**Kick-off memo: driverless floor scrubber-dryer**

Cleaning contractors in shopping centres, stations and hospitals can't staff their night shifts. They want a scrubber-dryer that drives itself over hard indoor floors while the public is still about. We plan 1,500 machines a year.

**Work**
- Scrub a 500 mm path and leave it dry, also in turns, at up to 0.8 m/s.
- Carry up to 40 kg of water, with at least 30 L of clean water on board.
- Run 3.5 hours from its own 24 V supply, at an average draw of 500 W.
- Offer dry sweeping along walls as an accessory.

**Sites**
- Doorways are 800 mm clear, so keep the width within 720 mm. Length is limited to 950 mm by the service lifts, and height to 1,150 mm so that staff can see over it.
- Dry mass is 125 kg at most.
- Wet ramps of 1:12, up and down, and door sills of 10 mm.
- Floors, hands and hoses are wet, and detergent gets everywhere.

**People**
- It must comply with IEC 63327. If it touches a person, it may push with no more than 150 N before it stops.
- One cleaner, without tools, fills it, empties it into a floor drain, washes out the dirty side, and changes brushes and wiping rubbers.
- With a dead supply, one person must be able to push it away. Allow for 300 N by hand, pushing or pulling.

**Money**
Works cost is to stay under EUR 7,000. Tooling must be paid back within the first 3,000 machines, so a large tool needs a strong reason.

Processes and suppliers are open. Please come back with a layout, the load cases behind it, and an honest list of what it doesn't meet.

**Design reasoning**

## What the ramp, the sill and the passer-by demand

I design for 100 kg dry and 40 kg of water: 140 kg.

- **Ramp:** 140 × 9.81 / 12 = 114 N, plus 2% rolling drag (27 N), makes 141 N. The wiping blades add about 45 N.
- **Sill:** it jolts the leading wheel and needs torque at the driven ones.
- **Person:** the machine must stop while something soft is still giving way.

| Choice | Option | At the brief's limits | Result |
|---|---|---|---|
| Scrubbing | One 500 mm disc | Clearing the tyres, it reaches 506 mm ahead of the axle. A castor ahead of it sweeps 123 mm and the tail takes 361 mm: 990 mm | Too long |
| | Two 250 mm discs abreast | The front castor fits in the notch between them | Chosen |
| Stance | Castors at all corners, drive wheels only sprung | 198 N per tyre × 2 × 0.3 wet grip = 119 N | Slips on the ramp |
| | Drive wheels and front castor carry the machine | Mass centre about 80 mm ahead of the axle: 0.79 × 1,373 N × 0.3 = 325 N, or about 270 N with brushes and blades down | Chosen |
| Contact | Rubber edge on a fixed bumper | 5 mm of rubber against 13.5 mm of stopping | Hits hard |
| | Sliding bumper with a rubber edge | 20 mm stroke | Chosen |
| Tanks | Blow moulded | A costly tool for each of two large tanks | Set aside for tool cost, not yet priced |
| | Rotationally moulded | Simple tools, slower cycle | Chosen |

## Keeping the weight on the driven tyres

Two 200 mm wheels stand 440 mm apart on 6 mm steel arms. On level floor the arms bear on rubber stops, so the tyres carry real weight. A spring pushes each tyre up to 19 mm down into a dip. Two rear castors hang 2 mm clear and resist rearing.

Each gearmotor gives 11 N m, 22 N m peak. At 100 mm radius, the pair gives 220 N continuously and 440 N peak, against 186 N on the ramp while scrubbing. A tyre carries about 543 N, 20 mm outboard of the outer bearing's centre. The two 6204 bearings stand 14 mm apart, so the outer one sees 543 × 34 / 14 = 1.3 kN. A side scrape at 0.8 dry grip adds 434 N × 100 mm: the bearing then sees 4.4 kN, against a static rating of about 6.5 kN, and the 20 mm shaft 69 MPa.

Two 4 mm ribs, 76 mm deep at the front castor, carry its sill blow back to the axle. I estimate 1.5 kN and up to 150 MPa, to be tested.

## Stopping inside 20 mm

The bumper rides on four carriages on two miniature rails. Two return springs of about 1.26 N/mm each, stretched 24 mm at rest, give 60 N, rising to 111 N at full stroke. Switches open after 3 mm.

The machine creeps at 0.15 m/s unless the scanner and a floor sensor both see a clear way. From the creep it needs 3 mm to trip, 4.5 mm of delay and 9 mm of braking: 16.5 mm. A safety controller supervises speed, stop button, edge and drop sensors. Spring-applied brakes hold the wheels.

## Even brush pressure, and discs that change themselves

The deck hangs on two parallel links. After the brushes touch, the actuator runs on and lifts a sprung rocker: 145 N × 59 / 116 = 74 N at the rod, rising to about 92 N. With the deck's own weight I expect 185 to 205 N over 22 mm of wear and dips. At 100 N a disc, friction 0.4 and 95 mm mean radius, each needs 3.8 N m; its gearmotor gives 6 N m.

Magnets hold the discs. The deck travels 35 mm up; at 50 mm, six fixed pins push the discs 10 mm off. A conical nose on each driver finds a new disc slid underneath. The side skirts pull off their magnets to give access.

## Drying a path that bends

The squeegee is an arc with a rear blade about 620 mm across, 60 mm beyond the brushes on each side. It swings 25° each way about a post behind the axle, rolls 2.5° with the floor, and hangs on parallel links. A rope lifts it and goes slack for work, so one 500 N actuator does the job without forcing the blades down.

## Water above, battery below

The 330 mm wide battery lies on the floor plate, under a shelf. Two tanks stand on the shelf, wedged between sheet-steel masts. The clean tank holds about 0.191 × 0.416 × 0.457 m = 36 L, less flutes and tunnels: 34 L. Both floors fall 1.5° to their outlets. The recovery tank has an oval opening, 110 mm wide, for washing out.

## Pieces and processes

| Pieces | Material | Process | What it asks of the shape |
|---|---|---|---|
| Floor plate, shelf, masts, arms, brackets | Mild steel S235, mostly 2 to 6 mm | Laser, bend, weld, powder coat | Flat blanks with few bends; no large press tools |
| Link brackets, 6,000 a year | S235, 3 mm | Progressive die | One U for all four places |
| Body covers | ABS, 3 mm; rear shell 3.8 mm | Injection moulding | Draft; the scoop is separate, as its brow would lock the hood's core |
| Side skirts | ABS | Injection moulding | Symmetrical, so one mould serves both sides |
| Tanks | HDPE, 5 mm | Rotational moulding | Round corners; openings cut afterwards |
| Squeegee frame, retainer | PA6-GF30 | Injection moulding | Straight pull, ribs |
| Blades; splash skirts | Natural rubber; EPDM | Die cutting | Flat strips, bent in place |
| Wheel shafts | Stainless 303 | Turning, milled keyways | Steps from one bar |
| Bearing housings, brush drivers | Aluminium 6061-T6 | Turning, milling, anodising | Seats turned in one chucking |

Motors, actuators, castors, rails, battery, sensors and valves are bought. Two 20 W corner drives take sweeping stars.

## Wires and hoses that move

The 25.6 V, 80 Ah battery feeds a 60 A fuse, a contactor and separate branches for wheels, brushes and suction. The motor controllers, control board and computer sit on the dry front mast. The leads to the motors pass through the shelf, with free loops at the deck and wheel arms. Suction and drain hoses are 38 mm outside, clean-water hoses 12 mm. The drain hose ends in a hand valve behind the side door.

## Building and servicing it

Weld and coat the frame; add bumper slide, castors, squeegee arm, wheels and deck; then floor units, shelf, tanks, masts, electronics and battery; covers, discs and squeegee last. The battery slides out at the left under its slackened strap. Two hand knobs free the squeegee, and four thumb screws free its blades.

## Check against the brief

| Target | Verdict |
|---|---|
| 500 mm path | Met: 502 mm overall. The 2 mm between the discs relies on spreading bristles: to be tested |
| Dry floor in turns | To be tested |
| 0.8 m/s | Met on the level: 76 rpm at the wheels. To be held to 0.08 m/s on descents |
| 40 kg water, 30 L clean | Met: about 34 L clean. Both tanks full would weigh 34 + 29 = 63 kg, so a refill over dirty water needs an interlock, to be worked out |
| 24 V, 500 W | Voltage met. Power missed at full suction and brush load: about 530 W before motor losses. Average to be tested. In normal work the control board throttles the suction to the setting at which the whole machine draws 500 W; drying is to be tested at that setting |
| 3.5 h | 2,048 Wh / 500 W = 4.1 h; holds up to 585 W. To be tested |
| 950 × 720 × 1,150 mm | Met: 839 mm with the squeegee swung, 642 mm over wall rollers, 1,009 mm over the stop button |
| 125 kg dry | Met on the 100 kg design mass; a piece-by-piece estimate gives about 109 kg, which raises the ramp's 186 N to 196 N and the hand push up it to 276 N. To be weighed |
| Wet 1:12 ramp | Drive met on the slope itself: 186 N against 220 N from the motors and about 270 N of wet grip. At its foot the rear castors touch down and leave each tyre about 165 N, so 99 N of wet grip. Rolling drag and blades take 72 N there and the slope about 40 N or more: missed from rest while scrubbing, at speed to be tested; the floor sensor must be set to pass an even rise of up to 1:10, so that the ramp doesn't hold it to the creep. The rear castors bear 122 mm behind the axle, so they must hang more than 122 / 12 = 10 mm clear, and higher still once they move back, which lets the machine rock back further. Holding: grip is enough for 114 N; the brakes' torque is to be tested |
| 10 mm sill | Missed from rest, square on and full: 543 N × 43.6 mm = 23.7 N m against 22, and grip of 43.6 / 90 = 0.48 against 0.3 wet. The front castor's climb also sets the rear castors down, which unloads the tyres. At speed to be tested; if halted there, it backs off and takes a run-up. As modelled, a sill holds it to the creep and spoils that run-up, so the floor sensor must pass steps of up to 15 mm. Its field, now 0.8 m wide, and the scanner's must be 0.7 m, so that the frame of an 800 mm doorway doesn't hold it either |
| 150 N contact | To be tested at the front bumper, from the creep on level floor: 111 N from the springs, plus the blow of the bumper's own mass. Missed if someone steps in close at 0.8 m/s, where stopping takes about 0.3 m, and at the sides and rear, which have no contact sensing. Slowing to the creep takes up to 0.7 s, in which a walker at 1.6 m/s covers 1.1 m, so the computer must slow it for anyone whom the scanner sees moving within 1.2 m beside its path. On a 1:12 descent the creep would need about 33 mm, so the computer must read the slope from the inertial unit and hold the machine to 0.08 m/s: 3 + 2.4 + 7.4 = 13 mm, with the braking there to be tested. Missed there if the computer fails, as the safety controller has no slope signal; how it gets one is to be worked out. Sides and rear need safety edges that give by more than the stopping distance; how they clear the wall rollers and the swinging squeegee is to be worked out |
| IEC 63327 | Not shown: to be tested once the contact misses above are mended |
| Wet and detergent | Not shown: the brush motors are sealed, but the wheel and corner motors, actuators, motor controllers and control board have no rating yet. Their sealing is to be specified, and the ABS tested in detergent |
| Care without tools | Met with cap, hatch, hand valve, magnets, knobs and thumb screws; reach of the 770 mm drain hose to be tested on site |
| Pushing by hand | To be tested. With the brakes released but brushes and blades stuck down: 27 + 45 + 80 = 152 N on the level and 266 N up the ramp, plus the gearmotors' drag. Pulling is missed with the brakes still on: 300 N × 0.888 m at the handle makes 266 N m, and the empty machine tips back at 981 N × (80 + 74) mm = 151 N m, with the rear castors swivelled forward by the pull. They must move back and the handle down: alone, the castors would go 266 / 981 − 0.154 = 0.117 m back, into the squeegee, or the handle down to 151 / 300 = 0.50 m. The split is to be worked out with the machine rocked back on its raised castors |
| Wall sweeping | Drives fitted; reach with the star to be tested |
| EUR 7,000, tooling payback | Not costed; to be done before release. Served by cut-and-bent steel, rotational moulding and the shared skirt mould. The large covers' injection moulds still lack a strong reason: thermoforming must be priced against them |

Three more weak spots stay open. The recovery tank takes only about 29 L before its full switch, so it can need emptying before the clean water is gone: the tank must grow, as 5 L more would rise past the suction intake. At 1 L/min a fill lasts 34 minutes, so a shift includes refills, about six fills in 3.5 hours; I have yet to ask the buyer about that. A blow on the bumper bar's tip may reach about 200 MPa, close to the steel's 235 MPa yield; a thicker bar or larger gussets are to be worked out.

The model that follows still lacks the safety edges at the sides and rear, the safety controller's slope signal, the lower handle, the rear castors' new place and height, the floor sensor's settings for ramps, sills and doorways, the computer's speed limits for descents and passers-by, the refill interlock, the larger recovery tank, the stronger bumper bar and the sealing of drives and electronics. I won't release it until they are in; the settings for suction and the sill can be proved in trials.

design.py (build123d, millimetres) builds the pieces and their assembly, and ends with product, the parts list, where each made piece names the folder of its shop programs. Its other words: bodies: what moves as one, the first standing still; joins: how the copies of a body hold; joints: a tree, each at 0 in the pose drawn; stops: copies that meet at the end of a range; loops: pins that close a linkage; couples: gears, screws, belts and cables; rolls: how it runs on the floor; springs: their two ends; cables: drawn only; order: each copy with the way it comes from, and how far; show: about six seconds of the product at work; along: threaded on before the wire is fixed; carries: the load of its use; yearly: how many are made in a year; spec: the ratings, loads, sizes and flows of such a product; drives: what moves each axis; tools: tool points with their payload. Part 1 of 6:

FILE: design.py
"""Driverless floor scrubber-dryer, 500 mm. The front faces -y; the origin lies on the floor under the drive axle."""

import functools
import math

from build123d import *


SIDES = (1, -1)  # left, right
UP, DOWN, FRONT, REAR = (0, 0, 1), (0, 0, -1), (0, -1, 0), (0, 1, 0)
FAR = 1200

# Skin: z, half width, front y, rear y, y of the widest line, fullness in front and behind
SKIN = [
    (190, 277, -461, 307, -210, 4.8, 3.3),
    (320, 272, -447, 311, -210, 4.6, 3.3),
    (470, 263, -426, 309, -210, 4.2, 3.4),
    (620, 251, -404, 301, -210, 3.7, 3.5),
    (760, 238, -381, 288, -210, 3.3, 3.6),
    (860, 225, -365, 276, -210, 3.0, 3.7),
    (920, 214, -355, 267, -195, 3.0, 3.7),
    (952, 206, -348, 252, -170, 3.2, 3.7),
    (974, 192, -333, 195, -140, 3.4, 3.7),
    (988, 166, -295, 150, -110, 3.6, 3.7),
    (997, 128, -240, 110, -80, 3.6, 3.7),
    (1000, 96, -185, 70, -60, 3.6, 3.7),
]
TOP_Z = SKIN[-1][0]
WALL, REAR_WALL = 3, 3.8  # the rear shell is the largest moulding; a thinner one would not fill
SIDE_DRAFT = 0.9
SEAM_Y, SEAM = -210, 0.8
SHIELD_Y, SHIELD_Z, SHIELD_R, SHIELD_RISE = -404, 621, 500, 17
SLOT_Z, SLOT_DRAFT = 211, 1.6  # lower edge of the white shells, over the scanner slot

# White shells
SONAR_X, SONAR_Z, SONAR_D, SONAR_HOLE, SONAR_BEZEL = 120, 472, 14.5, 18, 23
SIDE_SONAR_Y = -345
DIMPLE_D, DIMPLE_DEEP = 28, 4
FRONT_HOLLOW, REAR_HOLLOW = (40, 25, 12), (52, 25, 5)  # the floors under the front sonars and the upper rear one: width, height, corner
REAR_SONAR_Z = (640, 805)
ARCH_Z, ARCH_R, ARCH_HALF, ARCH_WIDE, ARCH_DEEP = 762, 330, 34, 17, 10
CHARGE_Z, CHARGE_SEAT, CHARGE_HOLE, CHARGE_DEEP, CHARGE_PITCH = 370, (78, 44), (48, 26), 9, 62
VENT_Z, VENTS, VENT_PITCH, VENT = 270, 9, 16, (5, 36)
SHELL_SCREW_Z = (275, 410)
BOSS_D, WELL_D = 12, 14
STUD_ROOM, STUD_HOLE, STUD_BALL = 5, 12, 8  # the front shell snaps on four ball studs, and the hood's edge locks it
DOOR_Y, DOOR_Z, DOOR_LINE_Y, DOOR_REST_Y, DOOR_MAGNET = 86, 437, -80, (-170, 50), (20, 6)
GRIP_Y, GRIP_Z, GRIP, GRIP_R, GRIP_PITCH, GRIP_DRAFT = 26, 550, (44, 96), 12, 48, 10
PULL_DEEP, PULL_WALL, PULL_LIP = 22, 3, 8  # three fingers hook under the pull's lip, and draw 50 N against the magnets
TONGUE_Z, TONGUE = (490, 670), (2.4, 20, 24)

# Hood and lid
SCOOP_Z, SCOOP_Y, SCOOP_LEAN = 816, -355, 15
SCOOP_TOP, SCOOP_FOOT, SCOOP_LONG, SCOOP_FLARE = 88, 68, 160, 57
SCOOP_PANEL = [(124, 844), (74, 664)]  # the scoop is a panel of its own, as its brow would lock the hood's core
CAMERA_Z, WINDOW, WINDOW_HOLE, WINDOW_T, REBATE = 887, (60, 28), (50, 19), 2, 1.5
BROW_WINDOW, BROW_HOLE = (58, 17), (48, 10)
TOP_SENSOR_Z = 967
LID, LID_R, LID_Y, LID_GAP = (332, 324), 70, -152, 1.2
TRAY_Z = 950  # floor of the recess under the lid
LID_GRIP, LID_GRIP_Y, LID_GRIP_DEEP = (76, 36), -228, 14
LID_FOOT, LID_FOOT_D, LID_FOOT_H = (100, -291), 10, 3
HINGE_X, HINGE, HINGE_PITCH, HINGE_T, HINGE_KNUCKLE = 45, 40, 25, 3, 9
HINGE_Y, HINGE_Z = LID_Y + LID[1] / 2, TOP_Z - 5  # the hinges are sunk into lid and hood
SWITCH_X, SWITCH_Y, SWITCH_Z, SWITCH_WELL, PANEL_HOLE = -72, 86, 974, 76, 22.3  # the stop button, with finger room all round its head; the key lies opposite
GUTTER_X, GUTTER_WIDE = 84, 8  # each well drains forward into the tray
SCREEN, SCREEN_Y, SCREEN_Z, SCREEN_TILT, SCREEN_HOLE = (168, 96), 190, 967, 20, (120, 56)
HANDLE_X, HANDLE_Z, HANDLE_D, HANDLE_R, HANDLE_Y = 166, 888, 20, 55, (140, 322)
SOCKET_TUBE, GUSSET, HANDLE_SCREW_Y = (25, 21, 34), (20, 100), 26  # the handle's ends lie in gusseted tubes
HOOD_SCREWS = [(s * x, y) for x, y in ((45, -283), (22, -8)) for s in SIDES]
# A rubber ring on each neck sheds spilt water over a collar into the tray; a hose between the tanks takes it to the floor
SPILL_Y, SPILL_SPIGOT, SPILL_HOSE, SPILL_HOLE, COLLAR_H = -232, (12, 8, 14), 16, 22, 4
NECK_SEAL, OVAL_SEAL = (140, 117, 3), (154, 131, 3)

# Grey base: corners of half the plan, each with its radius
BUMPER_PLAN = [(0, -484, 1400), (282, -448, 80), (290, -250, 10), (0, -240, 0)]
TAIL_PLAN = [(0, -160, 0), (306, -150, 10), (226, 318, 170), (0, 338, 900)]
BASE_Z, BASE_TOP, BASE_DRAFT, SHOULDER_R, LEDGE = 67, 200, 1.5, 22, 54
BUMPER_TOP, BUMPER_LEDGE, SKIRT_TOP = 201, 44, 205  # the bumper slides over the floor plate and into the side skirts
BUMPER_END, SKIRT_END, SKIRT_X, SKIRT_RETURN, SKIRT_ARCH = -349, -88, 298, 16, 288
BAND_Z, BAND_T = 49, 5
RUB_Z = (BAND_Z + BASE_Z) / 2
ARCH_Y, ARCH_TOP = (-60, -36), 125  # room for the raised squeegee at its full swing
STRIP_Z, STRIP_H, STRIP_END, STRIP_DEEP, STRIP_PROUD = 159, 19, -374, 1.2, 2.5
LEAD_X, LEAD_HOLE = (-150, -188), 6  # the leads of the light strip and the safety edge
BUMPER_SCREWS = [(s * x, y) for x, y in ((90, -433), (120, -433)) for s in SIDES]  # they go in from below
# The side skirts pull off by their lower edges, to change the brushes: each rests on the floor plate by two ribs, and two magnets hold it on steel stays
SKIRT_STAY_Y, SKIRT_STAY_X, SKIRT_STAY_Z, SKIRT_STAY_WIDE, SKIRT_MAGNET_Z, SKIRT_RIB = 88, (226, 264), (100, 178), 24, 112, (1.4, 10, 160)  # rib: thickness, width, lower end
TAIL_SCREWS = [(s * x, y) for x, y in ((224, 110), (142, 270)) for s in SIDES]

# Frame
FLOOR_Z, FLOOR_T = BASE_TOP - WALL, 4
UNDER = FLOOR_Z - FLOOR_T
FLOOR_PLAN = [(52, -421, 3), (52, -404, 3), (262, -404, 44), (272, -100, 300), (206, 288, 130), (0, 308, 700)]
DECK_WINDOW, DECK_WINDOW_Y = (80, 150), -218
HOSE_SLOT, HOSE_SLOT_Y = 256, 234  # the suction hose follows the squeegee through its whole swing
SHEET, BEND_R = 3, 4
SHELF_Z, SHELF_T, SHELF_HALF, SHELF_LIP = 440, 4, 224, 26
SHELF_UNDER = SHELF_Z - SHELF_T
POST, POST_WALL, POST_X, FRONT_POST_Y, REAR_POST_Y = 25, 2, 165, -392, 250
POSTS = [(s * POST_X, y) for y in (FRONT_POST_Y + POST / 2, REAR_POST_Y - POST / 2) for s in SIDES]
STAY_X, STAY_Y, STAY_Z, STAY_RISE = 24, 250, 700, 22
MAST_T, MAST_R, MAST_FOOT, MAST_SCREW_X = 2, 2.5, 22, (-185, 25, 185)
MAST_FLANGE_Z = (470, 866)
BRACE_ENDS, BRACE_WIDE, BRACE_T = ((-280, 492), (44, 846)), 25, 4  # y and z: a diagonal on each side takes the push on the handle

# Castors. The robot stands on its two drive wheels and the front castor; the rear pair hang just clear, and keep it from rearing.
CASTORS, CASTOR_CLEAR = [(0, -383), (125, 98), (-125, 98)], 2
CASTOR_D, CASTOR_W, CASTOR_H, CASTOR_TRAIL, CASTOR_PLATE, CASTOR_HOLES = 75, 25, 100, 24, (67, 77, 2.5), (51.5, 61.5)
STOOL, STOOL_Z = (68, 96), CASTOR_H + CASTOR_CLEAR
RIB_FRONT, RIB_DEEP = -182, (14, 36)  # a rib on each side carries the rear stool's web on to the wheel arm's pivot, and stiffens the floor plate over the axle
CASTOR_RIB_X, CASTOR_RIB_T, CASTOR_RIB = 47, 4, [(-346, 76), (-276, 50), (-16, 6)]  # y and depth: two ribs carry the front stool's legs back to the axle, and take the blow of a sill

# Floating bumper. The safety edge trips at 25 N. A push anywhere on the face moves the bumper, from 60 to 110 N, and its two switches open after 3 mm.
# The robot creeps at 0.15 m/s by then: 3 mm, 4.5 mm of delay and 9 mm of braking lie within the stroke.
BUMPER_TRAVEL, BUMPER_BAR, BUMPER_BAR_Z, BUMPER_BAR_ARC = 20, (4, 40), 52, 14
BUMPER_CHEEK, BUMPER_CHEEK_END, BAR_GUSSET = (46, 36), -300, (26, 6, 168)  # cheek: width and depth at its knee; gusset: widths at root and tip, x of the tip
BUMPER_SWITCH, BUMPER_TRIP, FLAG_LONG = ((26, 16, 11), 40, (120, -376)), 3, 16  # case, pitch of the screws, place; it looks down on a flag of the sledge
RAIL, RAIL_X, RAIL_Y, RAIL_PITCH = (12, 145, 8), 68, -329.5, 25  # MGN12
CARRIAGE, CARRIAGE_Y, CARRIAGE_HOLES, RAIL_HIGH = (27, 45, 10), (-378, -328), (20, 20), 13
SLEDGE_T, SLEDGE_TOP = 4, UNDER - RAIL_HIGH
RETURN, RETURN_Z, RETURN_OD = ((92, -396), (92, -292)), 170, 10  # each spring from the floor plate back to the sledge
RETURN_WIRE, RETURN_COILS, RETURN_FREE = 1.4, 42, 74
CLIFF = ((30, 20, 16), 42, (166, -437))  # case, pitch of the screws, place
SIDE_CLIFF, SIDE_CLIFF_LEAD = (260, -175), 238  # a second pair looks down outside the tyres' tracks

# Pivots: all turn on 10 mm pins in flanged polymer bushes
PIN_D, PIN_HOLE, BUSH_OD, BUSH_FLANGE = 10, 10.3, 12, 1
PIVOT_WIDE, PIVOT_DROP, PIVOT_TUBE = 50, 31, 20
FORK_WIDE, FORK_LONG = PIVOT_WIDE + 2 * (BUSH_FLANGE + 0.5 + SHEET), 36
LINK, LINK_PITCH, LINK_EAR, LINK_WEB, ROPE_HOLE = 130, 45, 12, 22, 4
LEVER_T, LEVER_BOSS, LEVER_NOSE = 6, 20, 38
SPRING_OD, SPRING_WIRE, SPRING_COILS, SPRING_FITTED, SPRING_FREE = 28, 2.8, 12, 75, 120  # 3.2 N/mm, 145 N
BUFFER, SPRING_TONGUE = 15, 14
LUG_WIDE, LUG_HIGH, HANGER_HIGH, EYE_HOLE = 24, 74, 20, 6.4

# Traction
TRACK, WHEEL_D, WHEEL_W = 440, 200, 50
AXLE_Z = WHEEL_D / 2
ARM_X, ARM_PIVOT_Y, ARM_PIVOT_DROP, ARM_SPRING_Y, ARM_DISC, ARM_BACK = 179, -160, 53, 58, 46, 38
# On a level floor the arms bear on their bump stops, so that the braked tyres carry four fifths of the weight; the springs push them 19 mm down into dips.
ARM_DROOP, BUMP_STOP = 7, (20, 10)
CHEEK_SPAN, CHEEK_LONG = FORK_WIDE + 2 * (LEVER_T - SHEET), 44  # each arm turns between two cheeks, which take the side load of its tyre
GEAR_X, GEAR_PCD, GEAR_FLANGE = ARM_X - LEVER_T / 2, 70, 8
HOUSING_SPIGOT, HOUSING_FLANGE, HOUSING_BARREL, HOUSING_LONG = 55.8, (84, 12), 58, 41
BEARING, BEARING_Z, SEAL = (20, 47, 14), 3, (25, 40, 7)  # 6204, sealed; seats k6 and K7
SEAL_Z = BEARING_Z + 2 * BEARING[2]
HUB_Z, HUB_LONG, STUB, SHAFT_COLLAR = 43, 27, (14, 24), 27
SHAFT_KEYS = [(6, 20, HUB_Z + 13), (5, 16, -12)]  # width, length, middle

# Scrub deck
DISC_D, DISC_X, DECK_Y, DECK_Z, DECK_LIFT = 250, 126, -225, 61, 50
DECK_PIVOT_Y, DECK_LUG_Y = -85, -262
DECK_TOWER_Y = DECK_PIVOT_Y - math.sqrt(LINK**2 - (DECK_LIFT / 2) ** 2)
HOOP_R, HOOP_T, HOOP_Z, HOOP_ARC, HOOP_TURN, SKIRT_T = 129, 2, 34, 250, -14, 3
# The splash skirts hang in slots on flanged guides; as the bristles wear, they stand on the floor under their own weight and slide up past the deck.
SKIRT_Z, SKIRT_SCREW_Z, SKIRT_SCREW_ANGLES, SKIRT_PLAY, SKIRT_GUIDE = (2, 60), 50, (-112, -56, 0, 56, 112), 0.25, (6, 14, 1.5)  # guide: shank, flange, its thickness
BRUSH_PCD, BRUSH_PILOT, BRUSH_SHAFT, BRUSH_KEY, KEY_ROOM = 94, 50, 16, (5, 20), 2.3  # keyway to DIN 6885
DISC_BACK, DISC_BORE, DRIVER = (26, 40), 40, (88, 8)
DRIVER_Z, DRIVER_BOSS, DRIVER_PCD, DRIVE_PIN, MAGNET = (30, 56), 36, 64, 6, (15, 4)
MAGNET_SEAT = MAGNET[0] + 0.1
# The deck loads a disc that is slid under it: the driver's nose finds it from 9 mm off centre, and a jog of the motor drops the drive screws into its slots.
DRIVER_NOSE, DRIVER_RECESS, DISC_MOUTH, DRIVE_SLOT = (26, 22, 34), 23, 2, (10.6, 15)  # nose: diameter and z of its tip, z of its root; slot: width, half angle
NOZZLE_Y, NOZZLE_D = -276, 10
ROCKER_Y, ROCKER_SPRING_Y, ROCKER_SWING = -146, -205, 11
# The deck travels at DECK_CARRY, 5 mm under the ejector pins. Lifted further, it brings each disc against three of them, which push it 10 mm square off its magnets.
DECK_CARRY, EJECTOR_Z, EJECTOR_R, EJECTOR_ANGLES, EJECTOR_D, EJECTOR_HOLE = 35, 80, 82, (-100, 0, 100), 10, 18
# The actuator runs on after the brushes have touched, and lifts the rocker against its spring: 185 to 205 N on the brushes, over 22 mm of wear and dips.
ACTUATOR_SHUT, DECK_PRESS = 180, 22
DECK_EYE_Z = DECK_Z + LUG_HIGH
ROCKER_EYE_Z = DECK_EYE_Z + ACTUATOR_SHUT + DECK_LIFT

SIDE_X, SIDE_Y, SIDE_Z, SIDE_PCD = 228, -378, 76, 28
SIDE_HUB, SIDE_SHAFT, SIDE_HEX, SIDE_HUB_Z = (36, 3, 20, 12), 8, 14, 67
SIDE_HEX_LONG, SIDE_PIN, SIDE_PIN_RISE = 12, 3.2, 4

BAR_Y, BAR_R, BAR_ARC, BAR_TOP, BAR_LEG, BAR_WALL = -66, 348, 59, 50, 18, 3.5
CHANNEL, BLADE_T, BLADE_H, NOTCH, NOTCH_ANGLES = 30, 3, 46, (6, 8), range(-48, 49, 12)
# The blades are buttoned on the retainer's lugs, at half their height, so that they lie level and can be turned over. Four thumb screws draw the wedge home over its last 11 mm.
BLADE_GRIP, WEDGE, DAM_Z = 0.65, 2.5, 5  # the retainer's foot is so much wider a side than the room between the blades; its end dams come down to DAM_Z
BLADE_LUG, BLADE_LUG_ANGLES = (12, 4, 2.6), range(-54, 55, 12)  # length, height, reach into the blade
RETAINER_Z, RETAINER_SCREWS, KNOB_ANGLE, ROLLER_ANGLE = (BLADE_H - BLADE_LUG[1]) / 2, (-48, -24, 24, 48), 12, 56
HOSE_D, TAIL_D, TAIL_BORE, PORT_TOP = 38, 32, 27, 92  # the large hoses are 38 outside and go over 32 mm tails
SWING_Y, SWING, YOKE_Z, YOKE_T, YOKE_HALF, YOKE_PIVOT_Y = 30, 25, 181, 4, 48, 78
SWING_STOP_LONG, SWING_STOP_Y = 20, 50
SWING_TAP = (6, 5, 12, 16)  # thread, tap drill, thread depth, hole depth
SWING_POST, SWING_COLLAR, SWING_HUB, SWING_HUB_Z = 16, 25, (28, 18, 40), 146
SWING_SPIGOT = (12, 2)  # it ends half way up the floor plate, and a plug weld fills the rest
BAR_LIFT = 40
BAR_TOWER_Y = YOKE_PIVOT_Y + math.sqrt(LINK**2 - (BAR_LIFT / 2) ** 2)
CARRIER_Z, CARRIER_HALF, CARRIER_Y, KNOB_SLOT = BAR_TOP + SHEET, 92, (192, 294), 9  # the slots are open behind: the bar slides out, and breaks away if it snags
TOWER_Z, ROLL, ROLL_Z = CARRIER_Z + 1, 2.5, BAR_TOP - SWING_HUB[0] / 2  # the carrier rolls with the floor, until it meets the link bracket
PRESS_Y, PRESS_AT, PRESS_OD, PRESS_WIRE, PRESS_COILS, PRESS_FREE = 118, 44, 20, 2, 9, 84  # 85 N on the upper link: 55 N on the blades with the bar's weight
ROLLER_D, WALL_ROLLER_D, ROLLER_W, SUPPORT_HALF, SUPPORT_Y = 44, 65, 14, 126, 304
FLARE = 2.5  # in use the blades lay over by this much, until the support wheels bear; they are drawn straight
SUPPORT_Z = ROLLER_D / 2 + FLARE
CENTRING, CENTRING_Z, CENTRING_OD = ((40, 88), (148, 100)), 176, 8  # each eye hangs on a screw, and a lock nut keeps it on
CENTRING_WIRE, CENTRING_COILS, CENTRING_FREE = 0.9, 62, 70
LIFTER_Y, LIFTER_GUIDE_Z, LIFTER_OUT = 142, 263, 21
LIFTER_EYE_Z = SHELF_UNDER - HANGER_HIGH

# Tanks: dirty water on the left, by the door, and clean water on the right
TANK_Y, TANK_LONG, TANK_TOP, TANK_GAP, TANK_WIDE, TANK_LEAN = -82, 426, 915, 0.1, 225, 5.7
TANK_WALL, TANK_RIB_Y, FLUTE_D, FLUTE_DEEP, FLUTE_BLEND = 5, (-150, 150), 60, 14, 8
PROP_Y, PROP_Z, PROP_D, PROP_DRAFT, PROP_BLEND = (-68, 68), (605, 760), 30, 3, 8  # four moulded tunnels prop the long walls against the vacuum
TANK_SLOPE, RUNNER_X, RUNNER_LOW, RUNNER_LONG = 1.5, (55, 155), 3, 390  # the floors fall toward the outlets, and lie on wedges
PAD_ROOM, PAD_Y, PAD_Z = 3.2, (-271, 107), 700  # rubber strips on the masts' flanges wedge the tanks together and down
END_ROOM, CUSHION, CUSHION_X, CUSHION_Z = 4.5, (60, 24, 6), 110, (505, 754)  # foam at both ends takes up 1% of the tanks' length, and their growth when warm
TANK_FRONT, TANK_BACK = TANK_Y - TANK_LONG / 2, TANK_Y + TANK_LONG / 2
NECK_X, NECK_D, NECK_TOP, NECK_NOTCH = 88, 120, 976, (18, 6)
# The recovery tank is washed out through an oval hatch: the basket hangs in its front end, and the float cage lies in sight and reach under its rear end.
HATCH_Y, HATCH_Z, HATCH_SPAN, HATCH_D, HATCH_BORE, HATCH_NOTCH = -136, 968, 120, 134, 110, (58, 2.5)  # span: between the centres of its ends; notch: reach, corner
HATCH_RIM, HATCH_RIB, HATCH_RIB_Y, HATCH_FIN = 12, (2, 6), range(-90, 91, 30), (2.4, 90, 16)
GASKET, GASKET_ROOM = (132, 118, 5), 3.2  # the vacuum draws the hatch down, and squeezes the foam by a third
AIR_HOLE, AIR_HOLE_Z = 2.5, 959.5  # lets air into the clean tank, above the neck's seal
INLET, INTAKE, FULL_SWITCH, EMPTY_SWITCH = (62, 872), (116, 872), (140, 835), (-95, 470)  # x and z in the rear walls
OUTLET, OUTLET_LONG, OUTLET_D = (186, 94), 36, 16  # x and y in the floors
SMALL_HOSE, SMALL_TAIL, SMALL_BORE, SMALL_LONG = 12, 8, 6, 18
ELBOW_OUT, ELBOW_DOWN, INLET_PIPE, INTAKE_PIPE, INTAKE_HOLE = 54, 56, 273, 173, 40
CAP_BORE, CAP_HIGH, CAP_TAB = 117.4, 16, (26, 18)  # soft, and 2% under the neck
SWITCH_D, SWITCH_HOLE = 16, 22
BASKET_D, BASKET_DEEP, BASKET_T, BASKET_WINDOW, BASKET_LUG = 108, 170, 2, 42, (16, 5)
BASKET_VENT, BASKET_VENT_Z, BASKET_VENT_ANGLES, FINGER_HOLE, FINGER_Z = 12, (868, 890), range(-60, 61, 30), 20, 942
VALVE_AT, VALVE_D, VALVE_LONG, VALVE_PLUG, VALVE_CLIP_Y = (216, -80, 236), 50, 96, 38, -114  # the drain hose ends in a ball valve, which is parked in a clip, beside the battery's left end
DRAIN_BEND, DRAIN_LOOP_Y = 56, -372  # the hose, 770 long on a wire helix, lies in a loop behind the front shell

# Supply, sensors and controls
BATTERY, BATTERY_Y, TRAY_T, TRAY_HIGH = (330, 175, 222), -12, 2, 10  # with its strap slack, it lifts over the tray's rim and slides out of the side door
BATTERY_PLUG, STRAP_PAD, STRAP_GAP = 5, (26, 150, 4), 3
STRAP_X, STRAP_WIDE, STRAP_HALF, STRAP_FOOT = 42, 30, BATTERY[1] / 2 + 7, 128
BLOWER, BLOWER_D, BLOWER_STUB, BLOWER_FEET = (100, 174), 120, 46, [(74, a) for a in (20, 150, 270)]
BRAKE_LEVER, BRAKE_PITCH, BRAKE_PIVOT, BRAKE_SWING = (138, -126), 64, 20, 50
SCANNER_Y, SCANNER, SCANNER_Z, SCANNER_FOOT = -402, 60, (202.5, 222, 286), 42
MOTOR_LEAD, GEAR_LEAD = (74, -134), (135, -335)  # cables go through the floor plate here
MOTOR_SLOT, GEAR_SLOT, GROMMET_HOLE, GROMMET_AT = (44, 26), (80, 32), 14, (EMPTY_SWITCH[0], 180)
RANGE, RANGE_LENS, RANGE_TILT, RANGE_FOOT = ((44, 14, 22), 58), (0, -351.5, 833), 42, (66, 796)  # it looks down through the brow; foot: pitch and z of its studs
BOARD, BOARD_T, BOARD_AT, BOARD_GAP = (170, 110), 1.6, (-96, 660), 6
BOARD_HOLES = [(x, s * y) for x, y in ((-80, 50), (4, 37), (80, 50)) for s in SIDES]
SOCKETS = {"deck actuator": (-62, -47), "squeegee actuator": (-43, -47), "right side brush": (-28, -47), "left side brush": (-17, -47), "pump": (-4, -47), "valve": (13, -47),
           "light strip": (36, -47), "supply": (64, -47), "CAN": (76, 32), "computer": (76, 14), "vacuum": (76, -4), "front sonars": (-76, 20), "safety": (-76, 2), "empty switch": (-76, -16),
           "top sonar": (-18, 47), "rear sonars": (4, 47), "full switch": (22, 47), "key switch": (38, 47)}
# Units with two fixing ears: size of the case, pitch of the screws, place
MAST_UNITS = {"wheel controller": ((140, 90, 34), 156, (-96, 520)), "brush controller": ((140, 90, 34), 156, (96, 520)), "computer": ((136, 110, 42), 152, (96, 660)),
              "camera": ((56, 24, 48), 72, (0, CAMERA_Z))}
FLOOR_UNITS = {"safety controller": ((96, 44, 60), 112, (-218, -240, 90)), "inertial unit": ((36, 36, 18), 52, (-220, -128, 90)),
               "strainer": ((44, 36, 30), 58, (-156, 184, 0)), "pump": ((100, 52, 56), 116, (-112, 133, 0)), "valve": ((48, 30, 60), 62, (-138, -126, 0))}
SHELF_UNITS = {"fuse box": ((96, 56, 36), 112, (192, -172, 90)), "contactor": ((48, 46, 66), 64, (206, -280, 90))}  # they hang under it
UNIT_TAILS, BOWL = {"strainer": (-12, 12), "pump": (-36, 36), "valve": (-16, 0, 16)}, (40, 68)  # the strainer's bowl unscrews from under the tail
EAR_T, HEADER = 4, (110, 16, 6)

# Bought parts, to their catalogue sizes
CLIPS, CLIP_PLAY = {10: (8, 16, 1), 6: (5, 11, 0.7)}, 0.3  # DIN 6799 by pin: groove, outside, thickness
WASHER_T, WHEEL_WASHER_T, TUBE_INSERT, ROLLER_SHOULDER = 2, 4, 16, 16
CLINCH = {4: (5.4, 7.9, 2), 5: (6.4, 8.7, 2), 6: (8.7, 11, 4)}  # self-clinching nuts by thread: hole, body, height
RIVET_NUT_HOLE, RIVET_NUT_HEAD, RIVET_NUT_LONG = 7, 1, 12
WELD_NUT, WELD_NUT_HOLE = (14, 6.5), 10.5  # DIN 929 M8: across flats, height; the hole for its pilot
WHEEL_MOTOR, BRUSH_MOTOR, SIDE_MOTOR, BRAKE_X = (60, 162), (72, 170), 96.5, 46
EYE_PIN, EYE_WIDE, EYE_SLOT = 6, 20, 6.6
SWITCH_DEEP, SONAR_DEEP, CHARGE_LONG, BLOWER_HIGH, NOZZLE_HIGH, CAGE_SOCKET = 45, 14, 30, 144, 22, 18


def tan(degrees):
    return math.tan(math.radians(degrees))


def polar(radius, degrees):
    return radius * math.cos(math.radians(degrees)), radius * math.sin(math.radians(degrees))


def slab(x, y, z):
    """A box between three pairs of coordinates."""
    return Solid.make_box(*(abs(b - a) for a, b in (x, y, z)), Plane((min(x), min(y), min(z))))


def peg(d, start, way, length, draft=0):
    """A cylinder from a point along a direction; with draft it widens on the way."""
    at = Plane(start, z_dir=way)
    return Solid.make_cone(d / 2, d / 2 + length * tan(draft), length, at) if draft else Solid.make_cylinder(d / 2, length, at)


def drafted(sketch, at, length, draft):
    """A sketch on a plane, extruded along the normal so that it widens by the draft angle."""
    with BuildPart() as body:
        extrude(at * sketch, amount=length, dir=at.z_dir)
    solid = body.part.solid()
    return solid.draft(solid.faces().filter_by(lambda f: abs(f.normal_at().dot(at.z_dir)) < 0.5), at, -draft) if draft else solid


def dent(at, size, radius, length, draft, grown=0):
    """A pocket with a flat, round-cornered floor on a plane, opening along its normal; grown by a wall for the other side."""
    with BuildSketch() as floor:
        RectangleRounded(size[0] + 2 * grown, size[1] + 2 * grown, radius + grown)
    return drafted(floor.sketch, at.offset(-grown), length, draft)


def oval(at, wide, length, draft=0):
    """A prism on a plane that follows the outline of the recovery tank's hatch."""
    with BuildSketch() as outline:
        SlotCenterToCenter(HATCH_SPAN, wide, rotation=90)
    return drafted(outline.sketch, at, length, draft)


def facing(point, normal, across=(1, 0, 0)):
    normal, across = Vector(normal).normalized(), Vector(across)
    return Plane(point, across - normal * across.dot(normal), normal)


def shifted(at, x, y, z=0):
    return Plane(at.from_local_coords((x, y, z)), at.x_dir, at.z_dir)


def mirrored(half):
    """A whole outline from its left half."""
    return half + [(-x, *rest) for x, *rest in reversed(half) if x]


def rounded_outline(corners):
    """A polygon from corners (x, y, radius)."""
    with BuildSketch() as outline:
        Polygon(*[(x, y) for x, y, _ in corners], align=None)
        for x, y, radius in corners:
            if radius:
                fillet(outline.vertices().sort_by_distance((x, y, 0))[0], radius)
    return outline.sketch


def turned(profile):
    """A body of revolution about z, from (radius, z) round its half section."""
    with BuildPart() as body:
        with BuildSketch(Plane.XZ):
            Polygon(*profile, align=None)
        revolve(axis=Axis.Z)
    return body.part


def flange(at, start, end, thick, radius, leg, way=1):
    """A square bend and its leg on the edge of a plate that lies on a plane, left of start to end. way: 1 folds it up, -1 down."""
    a, b = at.from_local_coords(start), at.from_local_coords(end)
    along, up = (b - a).normalized(), at.z_dir * way
    out = along.cross(at.z_dir)
    section = Plane(a + at.z_dir * (thick if way > 0 else 0) + up * radius, out, out.cross(up))
    with BuildPart() as fold:
        with BuildSketch(section):
            Circle(radius + thick)
            Circle(radius, mode=Mode.SUBTRACT)
            Rectangle(radius + thick, radius + thick, align=(Align.MIN, Align.MAX), mode=Mode.INTERSECT)
            with Locations((radius, 0)):
                Rectangle(thick, leg, align=Align.MIN)
        extrude(amount=(b - a).length, dir=along)
    return fold.part


def channel(wide, high):
    """A U of bent sheet in x and z, its web on z = 0."""
    with BuildSketch(Plane.XZ) as section:
        with Locations((0, high)):
            RectangleRounded(wide, 2 * high, BEND_R + SHEET)
            RectangleRounded(wide - 2 * SHEET, 2 * (high - SHEET), BEND_R, mode=Mode.SUBTRACT)
            Rectangle(2 * wide, 2 * high, align=(Align.CENTER, Align.MIN), mode=Mode.SUBTRACT)
    return section.sketch


def bores(at, points, d, deep=8):
    """Round holes through a plate that lies on a plane."""
    return [peg(d, at.from_local_coords((x, y, -deep / 2)), at.z_dir, deep * 1.5) for x, y in points]


def grid(x, y):
    return [(i * x / 2, k * y / 2) for i in SIDES for k in SIDES]


def circle_of(pcd, count, first=45):
    return [polar(pcd / 2, first + 360 * k / count) for k in range(count)]


def key_shape(width, length):
    """A parallel key, DIN 6885 A, lying along z and rising along y from its underside."""
    with BuildPart() as key:
        with BuildSketch(Plane.XZ):
            SlotOverall(length, width, rotation=90)
        extrude(amount=-width)
    return key.part


# ---------------------------------------------------------------- skin
def girth(z, half, front, rear, mid, full_front, full_rear, steps=20):
    """The skin's outline at one height: two superellipses that lean in from the widest line."""
    edges = []
    for side, depth, full in ((1, rear - mid, full_rear), (-1, mid - front, full_front)):
        points = []
        for k in range(steps + 1):
            c, s = polar(1, 180 * k / steps)
            r = (abs(c) ** full + abs(s) ** full) ** (-1 / full)
            points.append(Vector(side * (half - tan(SIDE_DRAFT) * depth * r * s) * r * c, mid + side * depth * r * s, z))
        ways = [Vector(-side * tan(SIDE_DRAFT), side * way, 0) * (depth * math.pi / steps) for way in (1, -1)]
        edges.append(Edge.make_spline(points, ways, parameters=list(range(steps + 1)), scale=False))
    return Wire(edges)


@functools.cache
def skin(inset=0):
    """The outer body, lofted through its rows with their corners eased; with inset, the room inside it."""
    rows = SKIN
    for _ in range(2):
        eased = [tuple(a + (b - a) * f for a, b in zip(p, q)) for p, q in zip(rows, rows[1:]) for f in (0.25, 0.75)]
        rows = [rows[0], *eased[1:-1], rows[-1]]
    return Solid.make_loft([girth(z - inset, half - inset, front + inset, rear - inset, *rest) for z, half, front, rear, *rest in rows])


@functools.cache
def on_skin(start, way, inset=0):
    """The plane that touches the skin where a ray from inside leaves it."""
    point, normal = max(skin(inset).find_intersection_points(Axis(start, way)), key=lambda hit: hit[0].dot(Vector(way)))
    return facing(point, normal, (0, 1, 0) if way[0] else (1, 0, 0))


def front_of(x, z):
    return on_skin((x, 0, z), (0, -1, 0))


def back_of(x, z):
    return on_skin((x, 0, z), (0, 1, 0))


def shield(gap):
    """All that lies above the edge of the grey shield: a cylinder that climbs toward the back."""
    along = Vector(0, 1, tan(SHIELD_RISE)).normalized()
    centre = Vector(0, SHIELD_Y, SHIELD_Z) + Vector(0, -along.Z, along.Y) * SHIELD_R
    return Solid.make_cylinder(SHIELD_R - gap, 2 * FAR, Plane(centre - along * FAR, (0, -along.Z, along.Y), along))


def side_view(points):
    """A body that runs right across the robot, from its outline in y and z."""
    with BuildPart() as body:
        with BuildSketch(Plane.YZ):
            Polygon(*points, align=None)
        extrude(amount=FAR / 2, both=True)
    return body.part.solid()


def moulding(outer, room, keep, beyond, windows=(), tabs=(), holes=()):
    """A cover from its outer body and the room inside. keep: its outline; beyond: all that lies past its rim; holes are drilled."""
    with BuildPart() as cover:
        add(outer)
        if keep:
            add(keep, mode=Mode.INTERSECT)
        add(beyond, mode=Mode.SUBTRACT)
        add(room, mode=Mode.SUBTRACT)
        for tab in tabs:
            add(tab)
        for cut in (*windows, *(peg(d, at.origin + at.z_dir * 2, -at.z_dir, deep + 2) for at, d, deep in holes)):
            add(cut, mode=Mode.SUBTRACT)
    return cover.part


def front_sonar(side):
    return facing(front_of(side * SONAR_X, SONAR_Z).origin + Vector(0, DIMPLE_DEEP, 0), (0, -1, 0))


def rear_sonar(z):
    return facing(back_of(0, z).origin - Vector(0, DIMPLE_DEEP, 0), (0, 1, 0))


def side_sonar(side):
    return on_skin((0, SIDE_SONAR_Y, SONAR_Z), (side, 0, 0))


def dimple(at, grown=0):
    return peg(DIMPLE_D + grown, at.origin - at.z_dir * grown, at.z_dir, 16, 45)


def hollow(at, floor, grown=0):
    wide, high, corner = floor
    return dent(at.offset(-grown), (wide + grown, high + grown), corner + grown / 2, 16, 45)


@functools.cache
def front_shell_form():
    bosses = [(s * POST_X, FRONT_POST_Y - STUD_ROOM, z) for s in SIDES for z in SHELL_SCREW_Z]
    with BuildPart() as outer:
        add(skin())
        add([hollow(front_sonar(s), FRONT_HOLLOW) for s in SIDES], mode=Mode.SUBTRACT)
    with BuildPart() as room:
        add(skin(WALL))
        add([hollow(front_sonar(s), FRONT_HOLLOW, WALL) for s in SIDES], mode=Mode.SUBTRACT)
        add([peg(BOSS_D - 1, at, (0, -1, 0), 80, 0.6) for at in bosses], mode=Mode.SUBTRACT)
        for x, y, z in bosses:  # seats of the M5 inserts, cored down to the wall
            add(peg(6, (x, y, z), (0, -1, 0), 8))
            add(peg(5.6, (x, y - 8, z), (0, -1, 0), y - 8 - front_of(x, z).origin.Y - WALL - 1, -0.6))
    rim = SEAM_Y - SEAM / 2
    with BuildPart() as keep:
        add(side_view([(rim + 100, SLOT_Z - 100 * tan(SLOT_DRAFT)), (rim + 100, 900), (rim - 300, 900), (rim - 300, SLOT_Z + 300 * tan(SLOT_DRAFT))]))
        add(shield(-SEAM / 2), mode=Mode.SUBTRACT)
    return dict(outer=outer.part, room=room.part, keep=keep.part, beyond=slab((-FAR, FAR), (rim, FAR), (0, FAR)),
                windows=[peg(SONAR_HOLE, front_sonar(s).offset(1).origin, (0, 1, 0), WALL + 1) for s in SIDES],
                holes=[(side_sonar(s), SONAR_HOLE, 2 * WALL) for s in SIDES])


def make_front_shell():
    return moulding(**front_shell_form())


def charge_seat():
    return facing(back_of(0, CHARGE_Z).origin - Vector(0, CHARGE_DEEP, 0), (0, 1, 0))


def rear_screws():
    """The heads of the rivet nuts that the rear shell sits on."""
    return [(s * POST_X, REAR_POST_Y + RIVET_NUT_HEAD, z) for s in SIDES for z in SHELL_SCREW_Z] + [(s * STAY_X, STAY_Y + RIVET_NUT_HEAD, STAY_Z) for s in SIDES]


def arch(grown):
    """The finger groove across the back: an arc that follows the skin from corner to corner."""
    with BuildSketch() as outline:
        SlotArc(Edge.make_circle(ARCH_R, start_angle=-ARCH_HALF, end_angle=ARCH_HALF), ARCH_WIDE + 2 * grown)
    return drafted(outline.sketch, Plane((0, DOOR_Y, ARCH_Z - ARCH_R), UP, REAR), 240, 1).cut(skin(ARCH_DEEP + grown))


def rear_hollows(grown):
    low, high = map(rear_sonar, REAR_SONAR_Z)
    return [arch(grown), dent(charge_seat(), CHARGE_SEAT, 8, 30, 5, grown), dimple(low, grown), hollow(high, REAR_HOLLOW, grown)]


def door_room(gap):
    """The opening of the side door, open toward the seam, the shield and the base."""
    return slab((-FAR / 2, FAR / 2), (SEAM_Y - 100, DOOR_Y - gap), (SLOT_Z - 50, 900))


def rear_outline():
    """The lower edge of the rear shell and the door climbs a little toward the back."""
    rim = SEAM_Y + SEAM / 2
    return side_view([(rim - 100, SLOT_Z - 100 * tan(0.8)), (rim + 600, SLOT_Z + 600 * tan(0.8)), (rim + 600, 950), (rim - 100, 950)])


@functools.cache
def rear_shell_form():
    with BuildPart() as outer:
        add(skin())
        add(rear_hollows(0), mode=Mode.SUBTRACT)
        add([peg(WELL_D, (x, y + WALL, z), (0, 1, 0), 70, 1) for x, y, z in rear_screws()], mode=Mode.SUBTRACT)
    with BuildPart() as room:
        add(skin(REAR_WALL))
        add(rear_hollows(WALL), mode=Mode.SUBTRACT)
        add([peg(WELL_D + 2 * WALL - 1, at, (0, 1, 0), 70, 1) for at in rear_screws()], mode=Mode.SUBTRACT)
    rim = SEAM_Y + SEAM / 2
    with BuildPart() as beyond:
        add(door_room(-SEAM))
        split(bisect_by=Plane.YZ)
        add([slab((-FAR / 2, FAR / 2), (-FAR, rim), (0, FAR)), shield(-SEAM / 2)])
    vents = [facing(((k - (VENTS - 1) / 2) * VENT_PITCH, back_of(0, VENT_Z).origin.Y - 8, VENT_Z), (0, 1, 0)) for k in range(VENTS)]
    return dict(outer=outer.part, room=room.part, beyond=beyond.part, keep=rear_outline(),
                windows=[*(peg(5.5, at, (0, 1, 0), WALL + 1) for at in rear_screws()),
                         *(peg(SONAR_HOLE, rear_sonar(z).offset(1).origin, (0, -1, 0), WALL + 1) for z in REAR_SONAR_Z),
                         dent(charge_seat().offset(-WALL), CHARGE_HOLE, 3, WALL + 1, 0),
                         *(dent(at, VENT, 2.4, 12, 1) for at in vents)],
                holes=[(shifted(charge_seat(), s * CHARGE_PITCH / 2, 0, CHARGE_DEEP + 2), 4.5, CHARGE_DEEP + 2 + WALL) for s in SIDES])


def make_rear_shell():
    return moulding(**rear_shell_form())


def tank_side(z):
    """x of the tanks' leaning outer walls."""
    return TANK_GAP + TANK_WIDE - (z - SHELF_Z) * tan(TANK_LEAN)


def grip_seat():
    """The floor of the door's pocket; the magnets behind it hold on the rear mast's flange."""
    return facing((tank_side(GRIP_Z) + PAD_ROOM, GRIP_Y, GRIP_Z), (1, 0, tan(TANK_LEAN)), (0, 1, 0)).offset(MAST_T + DOOR_MAGNET[1] + WALL)


@functools.cache
def side_door_form():
    thick, long, high = TONGUE
    inner = [on_skin((0, SEAM_Y - long / 2, z + high / 2), (1, 0, 0), WALL).origin.X - 0.3 for z in TONGUE_Z]
    tongues = [(x, z - high / 2, z + high / 2) for x, z in zip(inner, TONGUE_Z)]
    with BuildPart() as outer:
        add(skin())
        add(dent(grip_seat(), GRIP, GRIP_R, 40, GRIP_DRAFT), mode=Mode.SUBTRACT)
    with BuildPart() as room:
        add(skin(WALL))
        add(dent(grip_seat(), GRIP, GRIP_R, 40, GRIP_DRAFT, WALL), mode=Mode.SUBTRACT)
        for y in DOOR_REST_Y:  # upright ribs, which stand on the shelf's lip
            add(dent(Plane((SHELF_HALF + BEND_R, y, SHELF_Z + SHELF_LIP + 12), REAR, (1, 0, 0)), (1.4, 24), 0.5, 40, 0.6), mode=Mode.SUBTRACT)
    with BuildPart() as keep:
        add(door_room(0))
        add(rear_outline(), mode=Mode.INTERSECT)
        split(bisect_by=Plane.XZ.offset(-SEAM_Y - SEAM), keep=Keep.BOTTOM)
    with BuildPart() as beyond:
        add([slab((-FAR, 200), (-FAR, FAR), (0, FAR)), shield(-SEAM / 2)])
        add([slab((0, x - thick), (SEAM_Y - long / 2, SEAM_Y + 3), (z0, z1)) for x, z0, z1 in tongues])
    tabs = [slab((x - thick, x), (SEAM_Y - long / 2, SEAM_Y + 3), (z0, z1)).fuse(slab((x - thick, x + 2.8), (SEAM_Y + SEAM, SEAM_Y + 3.6), (z0, z1))) for x, z0, z1 in tongues]
    seams = slab((200, FAR / 4), (SEAM_Y, DOOR_Y + 1), (DOOR_Z - SEAM, DOOR_Z + SEAM)).fuse(slab((200, FAR / 4), (DOOR_LINE_Y - SEAM, DOOR_LINE_Y + SEAM), (DOOR_Z, 800)))
    return dict(outer=outer.part, room=room.part, keep=keep.part, beyond=beyond.part, tabs=tabs, windows=[seams.cut(skin(SEAM))],
                holes=[(facing(shifted(grip_seat(), 0, s * GRIP_PITCH / 2, -WALL / 2).origin, (1, 0, 0), REAR).offset(WALL), 4.5, 20) for s in SIDES])


def make_side_door():
    return moulding(**side_door_form())


def scoop_floor():
    return facing((0, SCOOP_Y, SCOOP_Z), (0, -1, tan(SCOOP_LEAN)))


def scoop(grown):
    """The trapezoid hollow under the camera; its upper wall is the brow."""
    at, spread = scoop_floor().offset(-grown), grown * tan(45 - SCOOP_FLARE / 2)
    with BuildPart() as bay:
        with BuildSketch(at) as floor:
            Polygon((SCOOP_TOP, 0), (-SCOOP_TOP, 0), (-SCOOP_FOOT, -SCOOP_LONG), (SCOOP_FOOT, -SCOOP_LONG), align=None)
            fillet(floor.vertices(), 14)
            if grown:
                offset(amount=spread)
        extrude(amount=24 + grown)
        walls = bay.faces().filter_by(lambda f: abs(f.normal_at().dot(at.z_dir)) < 0.5)
        add(bay.part.solid().draft(walls, at, -SCOOP_FLARE), mode=Mode.REPLACE)
    return bay.part


def brow():
    """The plane of the brow, at the middle of its window."""
    floor = scoop_floor()
    out, up = polar(1, SCOOP_FLARE)
    return facing(floor.origin + (floor.z_dir * out + floor.y_dir * up) * 12, floor.z_dir * up - floor.y_dir * out)


def scoop_outline(gap):
    """The tapered opening in the hood that the scoop panel is cemented into."""
    at = Plane.XZ.offset(335)
    with BuildSketch() as outline:
        Polygon(*SCOOP_PANEL[::-1], *[(-x, z) for x, z in SCOOP_PANEL], align=None)
        fillet(outline.vertices(), 24)
        if gap:
            offset(amount=-gap)
    return drafted(outline.sketch, at, 80, 1.5)


def scoop_gate():
    """A pad on the panel's back takes the gate."""
    return shifted(scoop_floor(), 0, -3, -WALL / 2).origin


@functools.cache
def scoop_panel_form():
    return dict(outer=skin().cut(scoop(0)), room=skin(WALL).cut(scoop(WALL)), keep=scoop_outline(0.1), beyond=slab((-FAR, FAR), (-340, FAR), (0, FAR)),
                tabs=[peg(6, scoop_gate(), REAR, 3, -3)],
                windows=[dent(facing(brow().origin + Vector(0, 7, 0), (0, -1, 0)), BROW_HOLE, 2, 12, 1)])


def make_scoop_panel():
    return moulding(**scoop_panel_form())


def window(size):
    with BuildPart() as pane:
        with BuildSketch():
            RectangleRounded(*size, 3)
        extrude(amount=WINDOW_T)
    return pane.part


def make_camera_window():
    return window(WINDOW)


def make_brow_window():
    return window(BROW_WINDOW)


def camera_seat():
    return front_of(0, CAMERA_Z).offset(-REBATE)


def top_sensor_seat():
    return on_skin((0, -200, TOP_SENSOR_Z), (0, -1, 0))


def screen_seat():
    return facing((0, SCREEN_Y, SCREEN_Z), (0, tan(SCREEN_TILT), 1))


def screen_pocket(grown):
    with BuildPart() as pocket:
        add(dent(Plane((0, SCREEN_Y + 1, SCREEN_Z - 30)), (SCREEN[0] + 1, SCREEN[1] - 2), 6, 80, 2, grown))
        split(bisect_by=screen_seat().offset(-grown))
    return pocket.part


def hinge_screws(side):
    """The four screws of the lid's hinges in the lid (side -1) or in the hood (side 1)."""
    return [(s * HINGE_X + k * HINGE_PITCH / 2, HINGE_Y + side * HINGE_PITCH / 2, HINGE_Z) for s in SIDES for k in SIDES]


def hinge_pockets(grown=0):
    return [dent(Plane((s * HINGE_X, HINGE_Y, HINGE_Z)), (HINGE + 2, HINGE + 2), 4, 12, 3, grown) for s in SIDES]


def round_necks(grown, z, high, draft=0):
    """The outlines of the clean tank's neck and of the hatch, so much wider."""
    return [peg(NECK_D + grown, (-NECK_X, TANK_Y, z), UP, high, draft), oval(Plane((NECK_X, HATCH_Y, z)), HATCH_D + grown, high, draft)]


@functools.cache
def hood_form():
    """The form, and the windows that the front and rear slides make."""

    def tops(grown):
        return [dent(Plane((0, LID_Y, TRAY_Z)), (LID[0] + 2 * LID_GAP, LID[1] + 2 * LID_GAP), LID_R + LID_GAP, 60, 1, grown), screen_pocket(grown), *hinge_pockets(grown),
                *(peg(SWITCH_WELL + 2 * grown, (s * SWITCH_X, SWITCH_Y, SWITCH_Z - grown), (0, 0, 1), 40, 4) for s in SIDES),
                *(dent(Plane((s * GUTTER_X, (HINGE_Y + SWITCH_Y) / 2 - 16, SWITCH_Z)), (GUTTER_WIDE, SWITCH_Y - HINGE_Y), 3, 40, 2, grown) for s in SIDES)]

    with BuildPart() as outer:
        add(skin())
        add(tops(0), mode=Mode.SUBTRACT)
        add([collar.cut(bore) for collar, bore in zip(round_necks(11, TRAY_Z - 1, COLLAR_H + 1, -3), round_necks(6, TRAY_Z - 1, COLLAR_H + 1, 1))])
    with BuildPart() as room:
        add(skin(WALL))
        add(tops(WALL), mode=Mode.SUBTRACT)
        add([peg(10, (x, y, z - 11), (0, 0, 1), 11, 1) for x, y, z in hinge_screws(1)], mode=Mode.SUBTRACT)
        outside, bore, long = SPILL_SPIGOT
        tip = (0, SPILL_Y, TRAY_Z - WALL - long)
        add(peg(outside, tip, UP, long + 1, 0.6).cut(peg(bore, tip, UP, long + 1, -0.6)), mode=Mode.SUBTRACT)
    windows = [*round_necks(6, TRAY_Z - WALL, WALL + 1), *(peg(4.5, (x, y, TRAY_Z - WALL), UP, WALL + 1) for x, y in HOOD_SCREWS),
               *(peg(PANEL_HOLE, (s * SWITCH_X, SWITCH_Y, SWITCH_Z - WALL), (0, 0, 1), WALL + 1) for s in SIDES),
               *(peg(5, at, (0, 0, -1), 11) for at in hinge_screws(1)),
               dent(Plane((0, SCREEN_Y, SCREEN_Z - 16)), SCREEN_HOLE, 4, 34, 1)]
    front = [scoop_outline(0), dent(camera_seat(), (WINDOW[0] + 1, WINDOW[1] + 1), 3.5, 4, 12),
             dent(facing(camera_seat().origin + Vector(0, 5, 0), (0, -1, 0)), WINDOW_HOLE, 2, 10, 1)]
    rear = [peg(HANDLE_D + 1, (s * HANDLE_X, 140, HANDLE_Z), (0, 1, 0), 110, 0.6) for s in SIDES]
    return dict(outer=outer.part, room=room.part, keep=None, beyond=slab((-400, 400), (-550, 450), (100, 960)).cut(shield(SEAM / 2)),
                windows=windows + front + rear, holes=[(top_sensor_seat(), SONAR_HOLE, 2 * WALL), (Plane((0, SPILL_Y, TOP_Z)), SPILL_SPIGOT[1], TOP_Z - TRAY_Z + WALL + SPILL_SPIGOT[2])]), front, rear


def make_hood():
    return moulding(**hood_form()[0])

@functools.cache
def lid_form():
    grip = Plane((0, LID_GRIP_Y, TOP_Z - LID_GRIP_DEEP))
    fin = dent(grip.offset(-1), (LID_GRIP[0] + 20, 3), 1, 24, -1)  # finger and thumb lift the lid by it
    feet = [(s * LID_FOOT[0], LID_FOOT[1], TRAY_Z + LID_FOOT_H) for s in SIDES]
    with BuildPart() as outer:
        add(skin())
        add([dent(grip, LID_GRIP, 12, 20, 8).cut(fin), *hinge_pockets()], mode=Mode.SUBTRACT)
    with BuildPart() as room:
        add(skin(WALL))
        add([dent(grip, LID_GRIP, 12, 20, 8, WALL), *hinge_pockets(WALL)], mode=Mode.SUBTRACT)
        add([peg(10, (x, y, z - 11), (0, 0, 1), 11, 1) for x, y, z in hinge_screws(-1)], mode=Mode.SUBTRACT)
        for x, y, z in feet:  # two crossed webs carry each rubber foot
            add([dent(Plane((x, y, z)), size, 0.7, 50, 0.6) for size in ((LID_FOOT_D + 2, 1.8), (1.8, LID_FOOT_D + 2))], mode=Mode.SUBTRACT)
        add(dent(Plane((0, -105, TOP_Z - 16)), (1.8, 190), 0.7, 20, 0.6), mode=Mode.SUBTRACT)
    return dict(outer=outer.part, room=room.part, keep=dent(Plane((0, LID_Y, TRAY_Z - 10)), LID, LID_R, 80, -0.6), beyond=slab((-FAR, FAR), (-FAR, FAR), (0, TRAY_Z - 5)),
                windows=[peg(5, at, (0, 0, -1), 11) for at in hinge_screws(-1)])


def make_lid():
    return moulding(**lid_form())


# ---------------------------------------------------------------- grey base
def base_plan(half, inset=0):
    with BuildSketch() as plan:
        add(rounded_outline(mirrored(half)))
        if inset:
            offset(amount=-inset, kind=Kind.INTERSECTION)
    return plan.sketch


def base_body(plan, inset=0, shoulder=SHOULDER_R, top=BASE_TOP):
    """A drafted block on that plan, with the round shoulder of the base."""
    with BuildPart() as block:
        extrude(plan.moved(Pos(0, 0, BAND_Z - 10)), amount=top - max(inset, 0) - BAND_Z + 10, dir=(0, 0, 1))
        draft(block.faces().filter_by(lambda f: abs(f.normal_at().Z) < 0.5), Plane.XY.offset(BASE_Z), BASE_DRAFT)
        if shoulder:
            fillet(block.edges().group_by(Axis.Z)[-1].filter_by(lambda e: e.center().Y < -260 or e.center().Y > -140), shoulder - inset)
    return block.part


def ledge_cuts(plan, screws, top=BASE_TOP):
    with BuildPart() as opening:
        extrude(plan.moved(Pos(0, 0, top - WALL)), amount=WALL + 1, dir=(0, 0, 1))
    return [opening.part, *(peg(5, (x, y, top - WALL), (0, 0, 1), WALL + 1) for x, y in screws)]


def strip_zone(grown=0):
    with BuildPart() as zone:
        with BuildSketch(Plane.YZ):
            with Locations((STRIP_END - 100, STRIP_Z)):
                SlotOverall(200 + 2 * grown, STRIP_H + 2 * grown)
        extrude(amount=FAR / 2, both=True)
    return zone.part


@functools.cache
def bumper_leads():
    """Where the leads of the light strip and the safety edge go through the bumper."""
    body = base_body(base_plan(BUMPER_PLAN), shoulder=0)
    return [facing(min((hit for hit, _ in body.find_intersection_points(Axis((x, 0, z), FRONT))), key=lambda p: p.Y), FRONT) for x, z in zip(LEAD_X, (STRIP_Z, RUB_Z))]


@functools.cache
def bumper_form():
    groove = strip_zone(0.2).cut(base_body(base_plan(BUMPER_PLAN, STRIP_DEEP), shoulder=0))
    with BuildPart() as room:
        add(base_body(base_plan(BUMPER_PLAN, WALL), WALL, top=BUMPER_TOP))
        add([peg(BOSS_D - 1, (x, y, SLEDGE_TOP), UP, 20, 0.6) for x, y in BUMPER_SCREWS], mode=Mode.SUBTRACT)
        for x, y in BUMPER_SCREWS:  # seats of the M5 inserts, cored up to the ledge
            add(peg(6, (x, y, SLEDGE_TOP), UP, 8))
            add(peg(5.6, (x, y, SLEDGE_TOP + 8), UP, BUMPER_TOP - WALL - SLEDGE_TOP - 8, -0.6))
    return dict(outer=base_body(base_plan(BUMPER_PLAN), top=BUMPER_TOP), room=room.part,
                keep=side_view([(-600, 0), (BUMPER_END + 2, 0), (BUMPER_END - 1, 250), (-600, 250)]), beyond=slab((-FAR, FAR), (-FAR, FAR), (-100, BAND_Z)),
                windows=[*ledge_cuts(base_plan(BUMPER_PLAN, BUMPER_LEDGE), (), BUMPER_TOP), groove], holes=[(at, LEAD_HOLE, 2 * WALL) for at in bumper_leads()])


def make_bumper():
    return moulding(**bumper_form())
